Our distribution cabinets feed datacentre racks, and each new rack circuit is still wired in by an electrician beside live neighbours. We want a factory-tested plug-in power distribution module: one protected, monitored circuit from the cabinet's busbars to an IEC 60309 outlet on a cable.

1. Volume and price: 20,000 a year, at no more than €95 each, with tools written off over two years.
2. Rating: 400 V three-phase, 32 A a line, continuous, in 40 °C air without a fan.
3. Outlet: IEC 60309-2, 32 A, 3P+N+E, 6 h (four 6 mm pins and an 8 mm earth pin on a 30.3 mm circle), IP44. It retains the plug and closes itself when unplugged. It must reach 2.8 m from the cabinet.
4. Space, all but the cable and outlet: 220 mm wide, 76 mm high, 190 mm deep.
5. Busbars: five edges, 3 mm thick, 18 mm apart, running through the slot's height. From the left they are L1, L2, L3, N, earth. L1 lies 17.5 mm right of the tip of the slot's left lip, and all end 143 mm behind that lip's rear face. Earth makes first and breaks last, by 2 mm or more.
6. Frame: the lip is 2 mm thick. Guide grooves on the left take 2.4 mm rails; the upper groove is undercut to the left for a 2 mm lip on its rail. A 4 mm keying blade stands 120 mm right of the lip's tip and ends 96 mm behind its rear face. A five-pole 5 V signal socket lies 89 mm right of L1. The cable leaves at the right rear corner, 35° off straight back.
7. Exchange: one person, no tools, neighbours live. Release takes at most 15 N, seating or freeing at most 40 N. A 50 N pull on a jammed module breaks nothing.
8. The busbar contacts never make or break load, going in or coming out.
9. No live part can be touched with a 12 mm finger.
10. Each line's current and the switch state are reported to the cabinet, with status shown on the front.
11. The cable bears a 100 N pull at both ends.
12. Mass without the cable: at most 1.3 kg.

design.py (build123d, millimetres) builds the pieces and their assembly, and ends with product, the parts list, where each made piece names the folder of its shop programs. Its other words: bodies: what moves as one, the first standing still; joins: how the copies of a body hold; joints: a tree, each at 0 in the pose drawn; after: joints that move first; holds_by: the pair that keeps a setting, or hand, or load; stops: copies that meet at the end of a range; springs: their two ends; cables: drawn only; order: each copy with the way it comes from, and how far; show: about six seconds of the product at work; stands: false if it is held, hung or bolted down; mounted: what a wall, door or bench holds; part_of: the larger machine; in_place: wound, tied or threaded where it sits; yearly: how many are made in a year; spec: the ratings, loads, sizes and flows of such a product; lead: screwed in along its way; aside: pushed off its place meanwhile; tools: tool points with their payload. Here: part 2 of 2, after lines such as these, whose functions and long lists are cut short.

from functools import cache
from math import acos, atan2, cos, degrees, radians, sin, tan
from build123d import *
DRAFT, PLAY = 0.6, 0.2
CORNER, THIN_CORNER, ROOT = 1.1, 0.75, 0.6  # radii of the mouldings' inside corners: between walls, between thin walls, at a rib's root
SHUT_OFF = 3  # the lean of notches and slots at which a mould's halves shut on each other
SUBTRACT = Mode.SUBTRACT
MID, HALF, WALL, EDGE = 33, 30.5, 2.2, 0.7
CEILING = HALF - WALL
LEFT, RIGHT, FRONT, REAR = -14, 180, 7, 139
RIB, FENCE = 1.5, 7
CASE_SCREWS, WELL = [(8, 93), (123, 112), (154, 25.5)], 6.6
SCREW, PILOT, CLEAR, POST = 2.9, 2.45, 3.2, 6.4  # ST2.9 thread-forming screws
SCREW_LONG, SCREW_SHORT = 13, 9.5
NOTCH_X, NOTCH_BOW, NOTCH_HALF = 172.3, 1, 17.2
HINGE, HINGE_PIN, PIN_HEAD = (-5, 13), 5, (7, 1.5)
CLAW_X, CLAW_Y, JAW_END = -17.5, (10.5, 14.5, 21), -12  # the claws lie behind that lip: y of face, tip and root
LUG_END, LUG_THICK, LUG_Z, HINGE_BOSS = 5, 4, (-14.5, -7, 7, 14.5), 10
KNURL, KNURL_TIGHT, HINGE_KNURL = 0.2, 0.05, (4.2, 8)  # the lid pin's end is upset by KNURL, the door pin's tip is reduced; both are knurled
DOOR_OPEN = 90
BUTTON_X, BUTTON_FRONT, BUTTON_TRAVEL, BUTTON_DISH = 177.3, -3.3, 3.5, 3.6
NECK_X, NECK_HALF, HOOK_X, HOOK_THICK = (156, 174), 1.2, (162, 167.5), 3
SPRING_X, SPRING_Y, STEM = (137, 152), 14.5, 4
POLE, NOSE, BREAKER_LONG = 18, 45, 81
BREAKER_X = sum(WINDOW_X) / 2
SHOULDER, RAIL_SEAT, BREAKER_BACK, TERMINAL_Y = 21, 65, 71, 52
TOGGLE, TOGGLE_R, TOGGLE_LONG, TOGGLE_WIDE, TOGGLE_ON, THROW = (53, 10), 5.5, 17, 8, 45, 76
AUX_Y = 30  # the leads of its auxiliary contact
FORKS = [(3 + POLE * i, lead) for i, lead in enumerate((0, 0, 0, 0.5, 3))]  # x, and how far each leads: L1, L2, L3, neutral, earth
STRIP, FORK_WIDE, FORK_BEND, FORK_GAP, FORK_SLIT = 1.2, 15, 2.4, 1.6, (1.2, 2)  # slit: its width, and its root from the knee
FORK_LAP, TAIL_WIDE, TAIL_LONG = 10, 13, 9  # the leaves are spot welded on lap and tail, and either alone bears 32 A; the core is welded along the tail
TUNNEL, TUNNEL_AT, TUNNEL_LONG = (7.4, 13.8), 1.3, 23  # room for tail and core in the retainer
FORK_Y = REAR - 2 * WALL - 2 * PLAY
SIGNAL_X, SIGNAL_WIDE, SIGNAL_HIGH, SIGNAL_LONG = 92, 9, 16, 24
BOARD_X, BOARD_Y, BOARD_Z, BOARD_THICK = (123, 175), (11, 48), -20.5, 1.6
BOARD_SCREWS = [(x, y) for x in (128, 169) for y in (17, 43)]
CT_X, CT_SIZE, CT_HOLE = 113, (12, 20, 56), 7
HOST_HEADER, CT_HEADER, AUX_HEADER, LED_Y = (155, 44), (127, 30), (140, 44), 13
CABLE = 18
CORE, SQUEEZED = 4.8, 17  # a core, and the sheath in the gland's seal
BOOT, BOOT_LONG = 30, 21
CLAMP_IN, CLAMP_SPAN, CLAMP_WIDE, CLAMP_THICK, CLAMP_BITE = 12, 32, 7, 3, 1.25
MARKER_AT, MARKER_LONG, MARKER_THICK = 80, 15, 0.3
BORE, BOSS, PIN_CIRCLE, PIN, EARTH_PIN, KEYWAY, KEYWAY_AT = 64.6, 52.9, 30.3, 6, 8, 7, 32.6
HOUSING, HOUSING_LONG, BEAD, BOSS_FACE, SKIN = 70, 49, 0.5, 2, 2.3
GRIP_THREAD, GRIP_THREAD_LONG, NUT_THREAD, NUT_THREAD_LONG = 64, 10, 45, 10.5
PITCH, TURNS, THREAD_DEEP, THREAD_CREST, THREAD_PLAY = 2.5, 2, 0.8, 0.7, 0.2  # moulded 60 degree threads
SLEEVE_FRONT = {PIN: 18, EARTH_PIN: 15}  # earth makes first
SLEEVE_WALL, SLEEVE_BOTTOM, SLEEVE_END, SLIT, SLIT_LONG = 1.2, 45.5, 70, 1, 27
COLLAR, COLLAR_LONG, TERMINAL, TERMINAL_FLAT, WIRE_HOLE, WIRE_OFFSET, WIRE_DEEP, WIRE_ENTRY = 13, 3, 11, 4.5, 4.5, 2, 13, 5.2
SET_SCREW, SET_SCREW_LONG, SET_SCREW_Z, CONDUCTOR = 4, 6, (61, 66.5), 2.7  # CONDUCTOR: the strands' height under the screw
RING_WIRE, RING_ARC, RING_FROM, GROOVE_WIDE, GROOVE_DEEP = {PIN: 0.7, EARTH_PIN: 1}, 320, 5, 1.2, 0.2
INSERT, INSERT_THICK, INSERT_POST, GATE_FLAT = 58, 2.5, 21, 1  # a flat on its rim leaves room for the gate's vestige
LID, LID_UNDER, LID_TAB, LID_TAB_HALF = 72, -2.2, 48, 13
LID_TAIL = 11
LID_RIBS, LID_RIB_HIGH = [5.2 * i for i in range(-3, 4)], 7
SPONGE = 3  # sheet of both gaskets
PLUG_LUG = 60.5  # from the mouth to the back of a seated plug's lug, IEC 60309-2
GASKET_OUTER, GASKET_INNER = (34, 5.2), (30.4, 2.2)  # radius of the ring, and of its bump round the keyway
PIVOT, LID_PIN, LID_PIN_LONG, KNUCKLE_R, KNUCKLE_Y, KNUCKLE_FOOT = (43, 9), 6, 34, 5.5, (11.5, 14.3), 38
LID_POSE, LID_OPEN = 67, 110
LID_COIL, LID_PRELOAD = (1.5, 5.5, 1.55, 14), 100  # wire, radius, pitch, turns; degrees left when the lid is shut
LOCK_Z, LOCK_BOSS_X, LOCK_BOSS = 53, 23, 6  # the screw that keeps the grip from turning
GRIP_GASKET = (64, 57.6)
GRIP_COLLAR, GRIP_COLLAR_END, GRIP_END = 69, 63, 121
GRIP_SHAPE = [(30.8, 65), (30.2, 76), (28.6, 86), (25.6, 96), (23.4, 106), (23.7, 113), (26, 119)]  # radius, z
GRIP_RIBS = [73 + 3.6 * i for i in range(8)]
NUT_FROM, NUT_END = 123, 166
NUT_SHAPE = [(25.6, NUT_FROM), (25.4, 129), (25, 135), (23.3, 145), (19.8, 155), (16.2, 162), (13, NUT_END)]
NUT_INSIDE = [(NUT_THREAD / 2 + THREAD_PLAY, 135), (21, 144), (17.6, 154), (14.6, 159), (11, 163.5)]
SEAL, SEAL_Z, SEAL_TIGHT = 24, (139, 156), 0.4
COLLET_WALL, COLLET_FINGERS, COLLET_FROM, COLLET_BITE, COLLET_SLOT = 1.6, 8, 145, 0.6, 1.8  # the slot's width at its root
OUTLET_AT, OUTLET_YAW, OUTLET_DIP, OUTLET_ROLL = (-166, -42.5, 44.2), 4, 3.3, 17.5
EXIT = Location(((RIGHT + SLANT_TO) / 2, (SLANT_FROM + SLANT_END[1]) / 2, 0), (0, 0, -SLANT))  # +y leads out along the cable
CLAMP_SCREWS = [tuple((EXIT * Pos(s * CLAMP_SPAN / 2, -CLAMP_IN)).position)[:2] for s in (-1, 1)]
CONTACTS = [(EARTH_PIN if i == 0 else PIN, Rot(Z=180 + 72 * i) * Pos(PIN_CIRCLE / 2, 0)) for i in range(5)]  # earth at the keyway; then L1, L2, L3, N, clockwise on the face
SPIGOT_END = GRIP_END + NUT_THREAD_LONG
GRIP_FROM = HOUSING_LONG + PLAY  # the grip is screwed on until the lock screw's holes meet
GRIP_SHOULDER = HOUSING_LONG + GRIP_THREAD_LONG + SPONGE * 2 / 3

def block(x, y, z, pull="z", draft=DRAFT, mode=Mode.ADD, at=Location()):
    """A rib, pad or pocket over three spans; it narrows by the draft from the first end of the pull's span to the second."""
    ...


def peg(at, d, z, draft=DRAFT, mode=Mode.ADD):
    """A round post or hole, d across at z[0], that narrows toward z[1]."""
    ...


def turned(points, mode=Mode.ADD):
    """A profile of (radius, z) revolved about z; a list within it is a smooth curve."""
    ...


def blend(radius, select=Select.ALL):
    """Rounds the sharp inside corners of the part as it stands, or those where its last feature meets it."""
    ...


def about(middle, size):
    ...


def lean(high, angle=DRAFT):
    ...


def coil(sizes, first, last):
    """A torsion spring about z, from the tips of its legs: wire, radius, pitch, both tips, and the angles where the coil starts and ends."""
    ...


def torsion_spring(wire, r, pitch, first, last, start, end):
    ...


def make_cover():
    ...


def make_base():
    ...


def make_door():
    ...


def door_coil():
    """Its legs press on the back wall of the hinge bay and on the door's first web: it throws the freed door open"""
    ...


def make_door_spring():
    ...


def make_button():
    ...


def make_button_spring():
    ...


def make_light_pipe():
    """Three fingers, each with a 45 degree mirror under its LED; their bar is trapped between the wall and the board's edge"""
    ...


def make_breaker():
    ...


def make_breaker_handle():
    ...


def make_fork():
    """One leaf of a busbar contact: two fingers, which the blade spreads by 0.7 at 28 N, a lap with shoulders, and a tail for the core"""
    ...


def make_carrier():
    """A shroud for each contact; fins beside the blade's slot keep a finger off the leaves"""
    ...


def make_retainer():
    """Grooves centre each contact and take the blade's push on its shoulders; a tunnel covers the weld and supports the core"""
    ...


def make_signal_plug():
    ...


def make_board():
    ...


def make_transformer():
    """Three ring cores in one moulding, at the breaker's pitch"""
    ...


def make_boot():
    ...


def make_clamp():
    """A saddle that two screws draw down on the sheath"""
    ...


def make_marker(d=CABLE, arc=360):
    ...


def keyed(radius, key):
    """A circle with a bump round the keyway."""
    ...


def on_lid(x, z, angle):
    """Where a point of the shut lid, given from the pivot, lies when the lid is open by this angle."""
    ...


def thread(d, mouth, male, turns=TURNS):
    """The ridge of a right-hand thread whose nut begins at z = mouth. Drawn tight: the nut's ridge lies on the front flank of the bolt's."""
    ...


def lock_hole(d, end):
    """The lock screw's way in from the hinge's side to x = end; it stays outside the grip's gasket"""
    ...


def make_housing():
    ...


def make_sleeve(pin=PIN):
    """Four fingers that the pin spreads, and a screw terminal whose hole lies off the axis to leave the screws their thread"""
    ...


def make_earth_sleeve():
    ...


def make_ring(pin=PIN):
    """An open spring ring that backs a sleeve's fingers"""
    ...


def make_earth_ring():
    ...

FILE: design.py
def make_insert():
    """Carries the sleeves by their collars; five walls on each face give every sleeve a chamber of its own"""
    back = HOUSING_LONG + INSERT_THICK
    with BuildPart() as insert:
        peg((0, 0), INSERT, (HOUSING_LONG, back), 0)
        peg((0, 0), WELL + 3.6, (HOUSING_LONG, INSERT_POST))
        peg((0, 0), WELL + 3.8, (back, SLEEVE_END))
        for i in range(5):
            for z in ((back, SLEEVE_END), (HOUSING_LONG, INSERT_POST)):
                block((WELL / 2 + 0.8, LOCK_BOSS_X - 1.3), about(0, RIB + 0.2), z, at=Rot(Z=72 * i))
        blend(THIN_CORNER)
        peg((0, 0), WELL + 0.6, (SLEEVE_END, INSERT_POST + WALL), mode=SUBTRACT)
        peg((0, 0), CLEAR, (INSERT_POST, INSERT_POST + WALL), 0, SUBTRACT)
        with BuildSketch(Plane.XY.offset(HOUSING_LONG)):
            with Locations([place for _, place in CONTACTS]):
                Circle(TERMINAL / 2 + PLAY)
                with Locations((TERMINAL_FLAT + PLAY, 0)):
                    Rectangle(2, TERMINAL, align=(Align.MIN, Align.CENTER), mode=SUBTRACT)
        extrude(amount=INSERT_THICK, mode=SUBTRACT)
        block((LOCK_BOSS_X - 0.4, INSERT), about(0, LOCK_BOSS + 0.6), (HOUSING_LONG, back), draft=0, mode=SUBTRACT)
        block((-INSERT, GATE_FLAT - INSERT / 2), about(0, INSERT), (HOUSING_LONG, back), draft=0, mode=SUBTRACT)
    return insert.part

def make_lid():
    """Drawn shut."""
    r, outer, cheek = LID / 2, LID_UNDER - SKIN, (KNUCKLE_Y[1] + PLAY, LID_PIN_LONG / 2)
    with BuildPart() as lid:
        with BuildSketch(Plane.XY.offset(LID_UNDER)):
            Circle(r)
            Polygon((-LID_TAB, LID_TAB_HALF), (-LID_TAB, -LID_TAB_HALF), (-0.6 * r, -0.79 * r), (-0.6 * r, 0.79 * r), align=None)
            Rectangle(PIVOT[0] + LID_TAIL, 2 * cheek[1], align=(Align.MIN, Align.CENTER))
            fillet(vertices().group_by(Axis.X)[0], 5)
        extrude(amount=-SKIN)
        chamfer(faces().sort_by(Axis.Z)[0].edges(), 0.7)
        with BuildSketch(Plane.XY.offset(LID_UNDER)):  # the gasket lies between this rim and the ring
            add(keyed(r, GASKET_OUTER[1] + 1.8))
            add(keyed(*(v + PLAY for v in GASKET_OUTER)), mode=SUBTRACT)
        extrude(amount=1.3)
        with BuildSketch(Plane.XY.offset(LID_UNDER)):
            Circle(GASKET_INNER[0] - PLAY)
            Circle(GASKET_INNER[0] - SKIN, mode=SUBTRACT)
        extrude(amount=2.8)
        block((-KEYWAY_AT - 1.2, PIVOT[0] - PIVOT[1] - PLUG_LUG - 0.5), about(0, 3), (LID_UNDER, 8), draft=2)  # drops in 1 behind the plug's lug
        for y in (-6, 0, 6):  # a grid of ribs on the hinge arm
            block((r - 1, PIVOT[0] + 3), about(y, RIB), (LID_UNDER, LID_UNDER + 1.3))
        block(about(PIVOT[0] - 2, RIB), about(0, 2 * cheek[0] + 1), (LID_UNDER, LID_UNDER + 1.3))
        with BuildPart():  # ribs on the outer face carry a thumb's force to the stop
            for y in LID_RIBS:
                block((-r, PIVOT[0] + LID_TAIL), about(y, RIB), (outer + 1, outer - LID_RIB_HIGH))
            with BuildSketch(Plane.XZ):
                Polygon((5 - r, outer + 1), (PIVOT[0] + LID_TAIL - 1, outer + 1), (PIVOT[0], outer - LID_RIB_HIGH), (r - 12, outer - LID_RIB_HIGH), (5 - r, outer), align=None)
            extrude(amount=r, both=True, mode=Mode.INTERSECT)
        for side in (-1, 1):  # hinge cheeks
            with BuildPart():
                with BuildSketch(Plane.XZ):
                    Polygon((r - 3, LID_UNDER), (PIVOT[0] + LID_TAIL, LID_UNDER), *[(PIVOT[0] + s * KNUCKLE_R, PIVOT[1] + 1) for s in (1, -1)], (r - 3, LID_UNDER + 1), align=None)
                    with Locations(PIVOT):
                        Circle(KNUCKLE_R)
                        Circle((LID_PIN + KNURL - KNURL_TIGHT) / 2, mode=SUBTRACT)
                extrude(amount=cheek[1], both=True)
                block(about(PIVOT[0], 3 * LID_TAIL), [side * y for y in cheek], (LID_UNDER, PIVOT[1] + KNUCKLE_R + 1), mode=Mode.INTERSECT)
    return lid.part


def make_gasket():
    """Drawn free. Soft closed-cell EPDM sponge, 14 kPa at a quarter"""
    with BuildPart() as gasket:
        extrude(keyed(*GASKET_OUTER) - keyed(*GASKET_INNER), SPONGE)
    return gasket.part


def make_grip_gasket():
    """Drawn free: the housing's spigot squeezes it on the grip's shoulder"""
    with BuildPart() as gasket:
        peg((0, 0), GRIP_GASKET[0], (0, SPONGE), 0)
        Hole(GRIP_GASKET[1] / 2)
    return gasket.part


def lid_coil():
    """Its legs press on the housing and on the lid's tail"""
    wire = LID_COIL[0]
    on_housing = Vector((HOUSING**2 / 4 - (KNUCKLE_Y[0] - wire) ** 2) ** 0.5 + wire / 2 - PIVOT[0], 11)
    return coil(LID_COIL, on_housing, Vector(on_lid(LID_TAIL - 1, LID_UNDER - PIVOT[1] + wire / 2, LID_POSE)) - Vector(PIVOT))


def make_lid_spring():
    return torsion_spring(*lid_coil())


def grip_inside():
    """Radius and z, from the collar to the collet's teeth. The neck leaves a finger no way in beside the cable"""
    bore, tooth = GRIP_THREAD / 2 + THREAD_PLAY, SEAL_Z[1] + 0.3
    return [(bore + THREAD_PLAY, GRIP_FROM), (bore, GRIP_SHOULDER), (GRIP_GASKET[1] / 2 - PLAY, GRIP_SHOULDER),
            *[(r - 2.4, z - 1) for r, z in GRIP_SHAPE[:5]], (NUT_THREAD / 2 - THREAD_DEEP - 1.8, SPIGOT_END - 2),
            (SEAL / 2 + lean(tooth - SEAL_Z[0]), SEAL_Z[0] - 1), (SEAL / 2, tooth), (CABLE / 2 - COLLET_BITE, tooth + 1)]


def collet_slots():
    mouth = COLLET_SLOT + 2 * lean(NUT_END - COLLET_FROM, SHUT_OFF)
    with BuildPart() as slots:
        for i in range(COLLET_FINGERS):
            block((CABLE / 2 - 2, SEAL), about(0, mouth), (NUT_END, COLLET_FROM), draft=SHUT_OFF, at=Rot(Z=360 / COLLET_FINGERS * i))
    return slots.part


def make_grip():
    """It ends in a collet, drawn tightened: the nut's cone closes the fingers on the seal, and their teeth bite the sheath"""
    collar, spigot, neck, tip = GRIP_COLLAR / 2, NUT_THREAD / 2 - THREAD_DEEP, SEAL / 2 + COLLET_WALL, SEAL / 2 + 0.6
    with BuildPart() as grip:
        turned([*grip_inside()[::-1], (collar, GRIP_FROM), (collar, GRIP_COLLAR_END - 1), (collar - 1, GRIP_COLLAR_END), GRIP_SHAPE,
                (GRIP_SHAPE[-1][0], GRIP_END - 0.5), (spigot, GRIP_END), (spigot, SPIGOT_END), (spigot - 0.7, SPIGOT_END), (neck + 0.6, SEAL_Z[0]),
                (neck, on_cone(neck)), (tip, on_cone(tip)), (CABLE / 2 - COLLET_BITE, SEAL_Z[1] + 2)])
        add(collet_slots(), mode=SUBTRACT)
        waist = Edge.make_spline([Vector(p) for p in GRIP_SHAPE])
        for z in GRIP_RIBS:
            r = min((waist @ (k / 200) for k in range(201)), key=lambda p: abs(p.Y - z)).X
            turned([(r - 1, z - 1.6), [(r - 0.1, z - 1.6), (r + 0.5, z), (r - 0.6, z + 1.6)], (r - 1.2, z + 1.6)])
        thread(GRIP_THREAD, GRIP_FROM, False)
        thread(NUT_THREAD, NUT_FROM - PITCH, True, TURNS + 1)  # a turn to spare, to draw the nut up on a thin cable
        add(lock_hole(CLEAR, collar - 4), mode=SUBTRACT)
    return grip.part


def make_nut():
    low, middle, high = NUT_SHAPE[-4:-1]
    with BuildPart() as nut:
        for i in range(6):  # finger ribs
            with BuildSketch(Plane.XZ.rotated((0, 0, 60 * i))):
                Polygon(*[(r - 1.2, z - 0.5) for r, z in (low, middle, high)], (high[0] + 0.6, high[1] - 0.5), (middle[0] + 1, middle[1]), align=None)
            extrude(amount=1.2, both=True)
        turned([NUT_SHAPE, (CABLE / 2 + 1.5, NUT_END), (CABLE / 2 + 0.7, NUT_INSIDE[-1][1]), *NUT_INSIDE[::-1], (NUT_INSIDE[0][0] + THREAD_PLAY, NUT_FROM)])
        thread(NUT_THREAD, NUT_FROM, False)
    return nut.part


def on_cone(r):
    """z at which the nut's inner cone has this radius."""
    (r0, z0), (r1, z1) = NUT_INSIDE[-2:]
    return z0 + (z1 - z0) * (r0 - r) / (r0 - r1)


def make_seal():
    """Drawn free: it is squeezed between the grip's neck and the sheath"""
    (start, end), outer, bore = SEAL_Z, (SEAL + SEAL_TIGHT) / 2, SQUEEZED / 2
    with BuildPart() as seal:
        turned([(bore + 1, start), (outer + lean(end - start), start), (outer, end - 1), (outer - 0.7, end), (bore + 1, end), (bore, end - 2), (bore, start + 2)])
    return seal.part


# ---- Screws and pins ----
def make_screw(long):
    with BuildPart() as screw:
        turned([(0, -long), (0.3, -long), (SCREW / 2, 2.3 - long), (SCREW / 2, 0), (2.75, 0), (2.75, 1.3), (1.8, 2.4), (0, 2.4)])
        for angle in (0, 90):
            block(about(0, 3), about(0, 0.7), (2.4, 1), draft=0, mode=SUBTRACT, at=Rot(Z=angle))
    return screw.part


def make_set_screw():
    with BuildPart() as screw:
        turned([(0, -SET_SCREW_LONG), (1.5, -SET_SCREW_LONG), (SET_SCREW / 2, 0.5 - SET_SCREW_LONG), (SET_SCREW / 2, 0), (0, 0)])
        with BuildSketch():
            RegularPolygon(1, 6, major_radius=False)
        extrude(amount=-2, mode=SUBTRACT)
    return screw.part


def door_pin_profile():
    """Radius and z from the knurled tip, which bites in the base, to the head, which holds the cover down."""
    r, (tip, knurled), (head, high), long = HINGE_PIN / 2, HINGE_KNURL, PIN_HEAD, 2 * CEILING
    return [(0, 0), (tip / 2 - 0.4, 0), (tip / 2, 0.4), (tip / 2, knurled + 0.3), (r, knurled + 1), (r, long),
            (head / 2, long), (head / 2, long + high - 0.5), (head / 2 - 0.5, long + high), (0, long + high)]


def lid_pin_profile():
    """Radius and z; the last end is upset and knurled to bite in the lid's cheek."""
    r, band, long, plain = LID_PIN / 2, (LID_PIN + KNURL) / 2, LID_PIN_LONG, LID_PIN_LONG / 2 + KNUCKLE_Y[1] + PLAY
    return [(0, 0), (r - 0.5, 0), (r, 0.5), (r, plain - 0.3), (band, plain), (band, long - 0.3), (band - 0.3, long), (0, long)]


def make_door_pin():
    with BuildPart() as pin:
        turned(door_pin_profile())
    return pin.part


def make_lid_pin():
    with BuildPart() as pin:
        turned(lid_pin_profile())
    return pin.part


# ---- Where things lie ----
CASE = Pos(Z=MID)
OUTLET = Pos(OUTLET_AT) * Rot(Z=-OUTLET_YAW) * Rot(X=-90 - OUTLET_DIP) * Rot(Z=180 - OUTLET_ROLL)

PIVOT_AT = OUTLET * Pos(PIVOT[0], 0, PIVOT[1])
OPEN_LID = PIVOT_AT * Rot(Y=-LID_POSE) * Pos(-PIVOT[0], 0, -PIVOT[1])
LID_TIPS, DOOR_TIPS = lid_coil()[3:5], door_coil()[3:5]
LID_COIL_AT = PIVOT_AT * Rot(X=90) * Pos(Z=-LID_TIPS[1].Z / 2)
DOOR_COIL_AT = CASE * Pos(*HINGE, -DOOR_TIPS[1].Z / 2)
CABLE_OUT = CASE * EXIT * Rot(X=-90)


def point(place, *at):
    return [round(v, 2) for v in (place * Pos(*at)).position] if at else point(place, 0, 0, 0)


def way(place, *along):
    return [round(v, 4) for v in (place * Pos(*along)).position - place.position]


ROUTE = [(point(CABLE_OUT, 0, 0, -20), way(CABLE_OUT, 0, 0, 1)), (point(CABLE_OUT, 0, 0, BOOT_LONG + 5), way(CABLE_OUT, 0, 0, 1)),
         ([200, 235, 14], [0.45, 0.9, -0.1]), ([235, 470, 9], [0, 1, 0]), ([70, 725, 9], [-1, 0.1, 0]), ([-98, 645, 9], [-0.5, -0.87, 0]),
         ([-158, 457, 12], [-0.13, -1, 0.05]), ([-161, 325, 20], [0.08, -1, 0.06]),
         (point(OUTLET, 0, 0, NUT_END + MARKER_AT + MARKER_LONG), way(OUTLET, 0, 0, -1)), (point(OUTLET, 0, 0, SPIGOT_END - 10), way(OUTLET, 0, 0, -1))]


def run(d, colour, points):
    return {"d": d, "finish": colour, "through": [["frame", list(at), list(heading)] for at, heading in points]}

def core(colour, start, contact):
    """One core: from its terminal in the case, through the sheath, into its sleeve."""
    turn = radians(72 * contact + OUTLET_ROLL)
    lay = [(tuple(Vector(at) + 4.2 * (Vector(0, 0, 1).cross(Vector(heading)).normalized() * cos(turn) + Vector(0, 0, sin(turn)))), heading) for at, heading in ROUTE]
    end = [(point(OUTLET * CONTACTS[contact][1], -WIRE_OFFSET, 0, z), way(OUTLET, 0, 0, -1)) for z in (SLEEVE_END + 4, SLEEVE_END - WIRE_DEEP + 1)]
    return run(CORE, colour, start + lay + end)


def wiring():
    ahead, right, behind, down = (0, -1, 0), (1, 0, 0), (0, 1, 0), (0, 0, -1)
    line, load = about(BREAKER_X, BREAKER_LONG)
    past_ct, header = CT_X + CT_SIZE[0] / 2, MID + BOARD_Z + BOARD_THICK + 6
    fork = [[((x + STRIP + 1, FORK_Y + y, MID), ahead) for y in (lead - FORK_LAP - 1, -TUNNEL_LONG)] for x, lead in FORKS]
    bends = [((0, 90, 25), (-0.2, -1, -0.5)), ((16, 88, MID), (-0.6, -1, 0)), ((24, 88, 45), (-1, -0.5, 0.3))]
    cables = [run(CABLE, "black rubber", ROUTE)]
    for i, colour in enumerate(("brown plastic", "black plastic", "grey plastic")):
        z = MID + (i - 1) * POLE
        cables.append(run(CORE, colour, fork[i] + [bends[i], ((1, 69, z), ahead), ((line, TERMINAL_Y, z), right), ((line + 10, TERMINAL_Y, z), right)]))
        through = [((x, TERMINAL_Y, z), right) for x in (load - 10, past_ct)] + [((past_ct + POLE, TERMINAL_Y + POLE, (3 * z + MID) / 4), (0, 1, (1 - i) / 3))]
        cables.append(core(colour, through, i + 1))
    cables.append(core("blue plastic", fork[3] + [((82, 86, MID - 5), (1, -0.3, 0)), ((118, 82, MID - 5), (1, 0.2, 0))], 4))
    cables.append(core("#7fb52a plastic", fork[4] + [((98, 90, MID + 2), (1, -0.2, 0)), ((122, 88, MID + 2), right)], 0))
    cables.append(run(3.5, "grey plastic", [((SIGNAL_X, REAR - 10, MID), ahead), ((SIGNAL_X + 2, 100, MID + 14), (0.5, -1, 0.3)),
                                            ((135, 68, MID + 24), (1, -0.7, 0)), ((*HOST_HEADER, header), down)]))
    for pin in (-3, -1, 1, 3):  # the transformer's three windings and their common return
        cables.append(run(1.2, "white plastic", [((CT_X + pin, TERMINAL_Y - CT_SIZE[1] / 2, MID + 5), ahead), ((CT_HEADER[0], CT_HEADER[1] + pin, header), down)]))
    for pin in (-1, 1):  # the breaker's auxiliary contact
        cables.append(run(1.6, "white plastic", [((load, AUX_Y - pin, MID + POLE), right), ((125, AUX_Y + 5 - pin, MID + POLE), (1, 0.4, -0.3)),
                                                 ((AUX_HEADER[0] + pin, AUX_HEADER[1], header), down)]))
    return cables


if __name__ == "__main__":
    fork, sleeve, ring = make_fork(), make_sleeve(), make_ring()
    leaves = [CASE * Pos(x, FORK_Y + lead) * Rot(Y=turn) for x, lead in FORKS for turn in (0, 180)]
    screw, short_screw, set_screw = make_screw(SCREW_LONG), make_screw(SCREW_SHORT), make_set_screw()
    earth, *phases = [OUTLET * place for _, place in CONTACTS]
    groove, board_top = RING_FROM + GROOVE_WIDE / 2, BOARD_Z + BOARD_THICK
    screw_top = CONDUCTOR - WIRE_HOLE / 2 - WIRE_OFFSET + SET_SCREW_LONG
    assembly = Compound(children=[
        CASE * make_base(),  # Base-1
        CASE * make_cover(),  # Cover-1
        *[CASE * Pos(*at, WALL) * screw for at in CASE_SCREWS],  # Screw
        CASE * make_door(),  # Door-1
        CASE * Pos(*HINGE, -CEILING) * make_door_pin(),  # Door pin-1
        DOOR_COIL_AT * make_door_spring(),  # Door spring-1
        CASE * make_button(),  # Release button-1
        CASE * Pos(SPRING_X[0], SPRING_Y) * Rot(Y=90) * make_button_spring(),  # Button spring-1
        CASE * make_light_pipe(),  # Light pipe-1
        CASE * make_breaker(),  # Breaker-1
        CASE * Pos(TOGGLE) * Rot(Z=TOGGLE_ON) * make_breaker_handle(),  # Breaker handle-1
        CASE * Pos(0, FORK_Y) * make_carrier(),  # Contact carrier-1
        CASE * Pos(0, FORK_Y) * make_retainer(),  # Contact retainer-1
        *[place * fork for place in leaves[:-2]],  # Busbar contact
        *[place * fork for place in leaves[-2:]],  # Earth contact
        CASE * Pos(SIGNAL_X, REAR) * make_signal_plug(),  # Signal plug-1
        CASE * Pos(Z=BOARD_Z) * make_board(),  # Board-1
        CASE * Pos(CT_X, TERMINAL_Y) * make_transformer(),  # Current transformer-1
        *[CASE * Pos(*at, board_top) * short_screw for at in BOARD_SCREWS],  # Board screw
        CABLE_OUT * make_boot(),  # Cable grommet-1
        CASE * EXIT * Pos(0, -CLAMP_IN) * make_clamp(),  # Cable clamp-1
        *[CASE * Pos(*at, CLAMP_THICK) * screw for at in CLAMP_SCREWS],  # Screw
        CABLE_OUT * Pos(Z=BOOT_LONG - MARKER_LONG - 1) * Rot(Z=180) * make_marker(BOOT, 180),  # Grommet marker-1
        OUTLET * Pos(Z=NUT_END + MARKER_AT) * make_marker(),  # Cable marker-1
        OUTLET * make_housing(),  # Outlet housing-1
        *[place * sleeve for place in phases],  # Contact sleeve
        earth * make_earth_sleeve(),  # Earth sleeve-1
        *[place * Pos(Z=SLEEVE_FRONT[PIN] + groove) * Rot(Z=65) * ring for place in phases],  # Spring ring
        earth * Pos(Z=SLEEVE_FRONT[EARTH_PIN] + groove) * Rot(Z=65) * make_earth_ring(),  # Earth spring ring-1
        *[place * Pos(screw_top, 0, z) * Rot(Y=90) * set_screw for place in [earth, *phases] for z in SET_SCREW_Z],  # Terminal screw
        OUTLET * make_insert(),  # Outlet insert-1
        OUTLET * Pos(Z=INSERT_POST + WALL) * screw,  # Screw-6
        OUTLET * make_grip(),  # Outlet grip-1
        OUTLET * Pos(Z=GRIP_SHOULDER - SPONGE) * make_grip_gasket(),  # Grip gasket-1
        OUTLET * Pos(GRIP_COLLAR / 2, 0, LOCK_Z) * Rot(Y=90) * short_screw,  # Lock screw-1
        OUTLET * make_seal(),  # Gland seal-1
        OUTLET * make_nut(),  # Gland nut-1
        OPEN_LID * make_lid(),  # Lid-1
        OPEN_LID * Pos(Z=LID_UNDER) * make_gasket(),  # Lid gasket-1
        PIVOT_AT * Rot(X=90) * Pos(Z=-LID_PIN_LONG / 2) * make_lid_pin(),  # Lid pin-1
        LID_COIL_AT * make_lid_spring(),  # Lid spring-1
    ])


def made(folder, material, finish, **more):
    return {"folder": folder, "material": material, "finish": finish, **more}


def copies(name, last, first=1):
    return [f"{name}-{i}" for i in range(first, last + 1)]


def put(names, heading, travel):
    return {"put": [names] if isinstance(names, str) else names, "from": heading, "travel": travel}


BLACK, RED, WHITE = "#33363d plastic", "#e0202c plastic", "#e6e6e0 plastic"
BREAKER = "miniature circuit breaker, 3 poles, C 32 A, 400 V, 10 kA, with built-in auxiliary contact"
LEAVES = copies("Busbar contact", 8) + copies("Earth contact", 2)
PAIRS = list(zip(LEAVES[::2], LEAVES[1::2]))
UP, FORWARD, REARWARD, ALONG_PIN = [0, 0, 1], way(OUTLET, 0, 0, -1), way(OUTLET, 0, 0, 1), way(OUTLET, 0, -1, 0)

product = {
    "name": "Power distribution module, 3-pole 5-wire 32 A, with IEC 60309 outlet",
    "yearly": 20000,
    "part_of": "modular power distribution cabinet",
    "stands": False,
    "mounted": ["Base-1"],  # the host's slot holds the rails of base and cover, and the door's claws
    "pieces": {
        "Base": made("base", "PC-ABS V0", BLACK),
        "Cover": made("cover", "PC-ABS V0", BLACK),
        "Door": made("door", "PC-ABS V0", "#74777d plastic"),
        "Release button": made("button", "PA6 V0", "#f0303c plastic"),
        "Button spring": made("button_spring", "stainless steel 304", "stainless steel"),
        "Light pipe": made("light_pipe", "PC V0", "clear"),
        "Contact carrier": made("carrier", "PA6-GF30 V0", BLACK),
        "Contact retainer": made("retainer", "PA6-GF30 V0", BLACK),
        "Busbar contact": made("fork", "phosphor bronze", "silver"),
        "Earth contact": made("fork", "phosphor bronze", "silver"),
        "Board": made("board", "FR4", "green"),
        "Cable grommet": made("boot", "rubber EPDM", "black rubber"),
        "Cable clamp": made("clamp", "PA6-GF30 V0", BLACK),
        "Outlet housing": made("housing", "PA6 V0", RED),
        "Contact sleeve": made("sleeve", "brass C360", "nickel"),
        "Earth sleeve": made("earth_sleeve", "brass C360", "nickel"),
        "Spring ring": made("ring", "stainless spring steel 301", "stainless steel", flexible=True),
        "Earth spring ring": made("earth_ring", "stainless spring steel 301", "stainless steel", flexible=True),
        "Outlet insert": made("insert", "PA6-GF30 V0", WHITE),
        "Outlet grip": made("grip", "PA6 V0", WHITE),
        "Gland seal": made("seal", "rubber EPDM", "black rubber"),
        "Gland nut": made("nut", "PA6 V0", WHITE),
        "Lid": made("lid", "PA6 V0", RED),
        "Lid gasket": made("gasket", "foam", "#8c1218 rubber"),  # both gaskets: self-adhesive EPDM sponge
        "Grip gasket": made("grip_gasket", "foam", "#8c1218 rubber"),
        "Door pin": made("door_pin", "cold-heading steel C10C", "blackened steel"),
        "Door spring": made("door_spring", "stainless spring steel 301", "stainless steel"),
        "Lid pin": made("lid_pin", "stainless steel 304", "stainless steel"),
        "Lid spring": made("lid_spring", "stainless spring steel 301", "stainless steel"),
        "Breaker": {"bought": BREAKER, "finish": WHITE, "material": "PA6", "grams": 330},
        "Breaker handle": {"bought": BREAKER, "finish": "#1e2a2a plastic", "material": "PA6", "grams": 8},
        "Current transformer": {"bought": "three-phase current transformer 3 x 50 A, 2000:1, 18 mm pitch, on its leads", "finish": "black plastic", "material": "PBT-GF30 V0", "grams": 30},
        "Signal plug": {"bought": "blind-mate signal plug, 5 poles, 5 V, on its lead, float 0.5", "finish": "black plastic", "material": "PA6 V0", "grams": 5},
        "Cable marker": {"bought": "wrap-round cable marker", "finish": "white plastic", "material": "PVC", "grams": 0.3},
        "Grommet marker": {"bought": "self-adhesive cable marker", "finish": "white plastic", "material": "PVC", "grams": 0.3},
        "Screw": {"bought": f"TAPPING {SCREW}x{SCREW_LONG}"},
        "Board screw": {"bought": f"TAPPING {SCREW}x{SCREW_SHORT}"},
        "Lock screw": {"bought": f"TAPPING {SCREW}x{SCREW_SHORT}", "finish": "stainless steel"},
        "Terminal screw": {"bought": f"ISO4026 M{SET_SCREW}x{SET_SCREW_LONG}", "finish": "zinc steel"},
    },
    "bodies": {"frame": ["Base-1"], "door": ["Door-1"], "button": ["Release button-1"], "handle": ["Breaker handle-1"], "lid": ["Lid-1", "Lid gasket-1", "Lid pin-1"]},
    "joins": [["Door pin-1", "Base-1", "press"], ["Lid pin-1", "Lid-1", "press"],  # the knurls are drawn plain; their crests bite 0.25
              ["Lid gasket-1", "Lid-1", "glue"], ["Grip gasket-1", "Outlet grip-1", "glue"], ["Grommet marker-1", "Cable grommet-1", "glue"],  # each is self-adhesive
              *[[*pair, "weld"] for pair in PAIRS], ["Contact retainer-1", "Contact carrier-1", "weld"],  # spot welds; an ultrasonic weld, drawn without its energy director
              ["Gland seal-1", "Outlet grip-1", "press"],
              # each ring is sprung over its sleeve's mouth into a groove
              *[[f"Spring ring-{i}", f"Contact sleeve-{i}", "snap"] for i in range(1, 5)], ["Earth spring ring-1", "Earth sleeve-1", "snap"]],
    "joints": [
        {"name": "release", "type": "slide", "on": "frame", "moves": "button", "at": [NECK_X[0], FRONT, MID], "axis": [-1, 0, 0], "range": [0, BUTTON_TRAVEL]},
        {"name": "door", "type": "hinge", "on": "frame", "moves": "door", "at": [*HINGE, MID], "axis": [0, 0, -1], "range": [0, DOOR_OPEN],
         "after": {"breaker": THROW, "release": BUTTON_TRAVEL}, "holds_by": ["Release button-1", "Door-1"]},
        {"name": "breaker", "type": "hinge", "on": "frame", "moves": "handle", "at": [*TOGGLE, MID], "axis": [0, 0, -1], "range": [0, THROW],
         "holds_by": ["Breaker-1", "Breaker handle-1"]},
        {"name": "lid", "type": "hinge", "on": "frame", "moves": "lid", "at": point(PIVOT_AT), "axis": ALONG_PIN, "range": [-LID_POSE, LID_OPEN - LID_POSE], "holds_by": "posed"},
    ],
    "stops": [{"joint": "release", "at": 0, "between": ["Release button-1", "Base-1"]}, {"joint": "release", "at": BUTTON_TRAVEL, "between": ["Release button-1", "Base-1"]},
              {"joint": "door", "at": 0, "between": ["Door-1", "Base-1"]}, {"joint": "door", "at": DOOR_OPEN, "between": ["Door-1", "Base-1"]},
              {"joint": "lid", "at": -LID_POSE, "between": ["Lid gasket-1", "Outlet housing-1"]}, {"joint": "lid", "at": LID_OPEN - LID_POSE, "between": ["Lid-1", "Outlet housing-1"]}],
    "springs": [{"copy": "Button spring-1", "from": ["frame", [SPRING_X[0], SPRING_Y, MID]], "to": ["button", [SPRING_X[1], SPRING_Y, MID]]},
                {"copy": "Door spring-1", "from": ["frame", point(DOOR_COIL_AT, *DOOR_TIPS[0])], "to": ["door", point(DOOR_COIL_AT, *DOOR_TIPS[1])]},
                {"copy": "Lid spring-1", "from": ["frame", point(LID_COIL_AT, *LID_TIPS[0])], "to": ["lid", point(LID_COIL_AT, *LID_TIPS[1])]}],
    "cables": wiring(),  # the cores' ends are stripped, lapped and ultrasonically welded on the contacts' tails, and screwed in breaker and sleeves
    "order": [
        {"put": ["Base-1"]},
        {"put": ["Light pipe-1"], "path": [[0, 7.9, 0], [0, 0, 35]]},
        put("Board-1", UP, 40), put(copies("Board screw", 4), UP, 40),
        # the cores are passed through the retainer and welded on before the contacts are loaded
        {"group": "contacts", "steps": [
            {"put": ["Contact carrier-1"]},
            *[step for one, other in PAIRS for step in ({"group": one + " pair", "steps": [{"put": [one]}, put(other, [-1, 0, 0], 10)]}, put(f"@{one} pair", [0, -1, 0], 35))],
            put("Contact retainer-1", [0, -1, 0], 25)]},
        # wired on the bench, where the breaker's screws can be reached, and laid in as one harness
        put(["Breaker-1", "Breaker handle-1", "Current transformer-1", "@contacts", "Cable grommet-1"], UP, 60), put("Signal plug-1", UP, 20),
        put("Cable clamp-1", UP, 20), put(copies("Screw", 5, 4), UP, 20),
        {"group": "latch", "steps": [{"put": ["Release button-1"]}, put("Button spring-1", [-1, 0, 0], 22)]},
        put("@latch", UP, 30), put("Cover-1", UP, 40), put(copies("Screw", 3), UP, 45),
        put("Door spring-1", [0, -1, 0], 30),
        # with the button pressed and the breaker's handle at off
        {**put("Door-1", [0, -1, 0], 30), "aside": {"Release button-1": [-BUTTON_TRAVEL, 0, 0], "Breaker handle-1": [-8.5, 0, 0]}}, put("Door pin-1", UP, 65),
        put("Grommet marker-1", UP, 20),
        # built on the cable's end: nut and grip are slid on first, and the terminal screws clamp the cores
        {"group": "outlet", "steps": [
            {"put": ["Outlet insert-1"]},  # the sleeves hang in it by their collars while the housing is lowered over them
            *[step for name, ring in [*zip(copies("Contact sleeve", 4), copies("Spring ring", 4)), ("Earth sleeve-1", "Earth spring ring-1")]
              for step in ({"group": name + " set", "steps": [{"put": [name]}, {"put": [ring], "in_place": "opened"}]}, put(f"@{name} set", FORWARD, 55))],
            put("Outlet housing-1", FORWARD, 55), put("Screw-6", REARWARD, 65),
            *[put(copies("Terminal screw", 2 * i + 2, 2 * i + 1), way(OUTLET * place, 1, 0, 0), 8) for i, (_, place) in enumerate(CONTACTS)],
            {"group": "grip", "steps": [{"put": ["Outlet grip-1"]}, put("Gland seal-1", FORWARD, 110), put("Grip gasket-1", FORWARD, 15)]},
            {**put("@grip", REARWARD, 25), "lead": PITCH, "at": point(OUTLET)}, put("Lock screw-1", way(OUTLET, 1, 0, 0), 12),
            {**put("Gland nut-1", REARWARD, 45), "lead": PITCH, "at": point(OUTLET)},
            put("Lid spring-1", way(OUTLET, 1, 0, 0), 20),
            {"group": "lid", "steps": [{"put": ["Lid-1"]}, put("Lid gasket-1", way(OPEN_LID, 0, 0, 1), 15)]},
            put("@lid", way(OUTLET, 1, 0, 0), 20), put("Lid pin-1", ALONG_PIN, 35)]},
        put("@outlet", UP, 20), {"put": ["Cable marker-1"], "in_place": "wound"},
    ],
    "show": [{"move": {"breaker": THROW}, "seconds": 0.5}, {"move": {"release": BUTTON_TRAVEL}, "seconds": 0.4}, {"move": {"door": 80}, "seconds": 1.1},
             {"move": {"door": 0}, "seconds": 1.1}, {"move": {"release": 0}, "seconds": 0.3}, {"move": {"lid": -LID_POSE}, "seconds": 0.7},
             {"move": {"lid": 0}, "seconds": 0.8}, {"move": {"breaker": 0}, "seconds": 0.5}, {"light": True, "seconds": 1}],
    "spec": {
        "volts": 400, "watts": 22000,  # passed on to the load; the module itself loses about 14 W
        "ip": 20,  # the case; the outlet is IP44
        "grams": 1050,  # without the cable
        "mates": [["Outlet housing-1", "IEC 60309 32"]],
        "swap": {"pull": [0, -1, 0], "grip": "Door-1", "release": "release", "tools": False, "undo": []},
        "amps": {"Busbar contact-1": 32, "Earth contact-1": 32, "Contact sleeve-1": 32, "Earth sleeve-1": 32},
        "loads": [{"on": "Cable clamp-1", "newtons": 100, "way": way(CABLE_OUT, 0, 0, 1)},  # the cord grip's rating
                  {"on": "Door-1", "newtons": 200, "way": [0, 1, 0], "at": [CLAW_X + 1, CLAW_Y[0], MID + LUG_Z[2]]},  # each claw, with 50 N on the door of a jammed module
                  {"on": "Door-1", "newtons": 50, "way": [0, -1, 0], "at": [NOTCH_X, 0, MID + NOTCH_HALF + 5]},  # a hand against the latch
                  {"joint": "lid", "newtons": 50}],
        "live": {name: 400 for name in copies("Busbar contact", 8) + copies("Contact sleeve", 4)},
    },
}
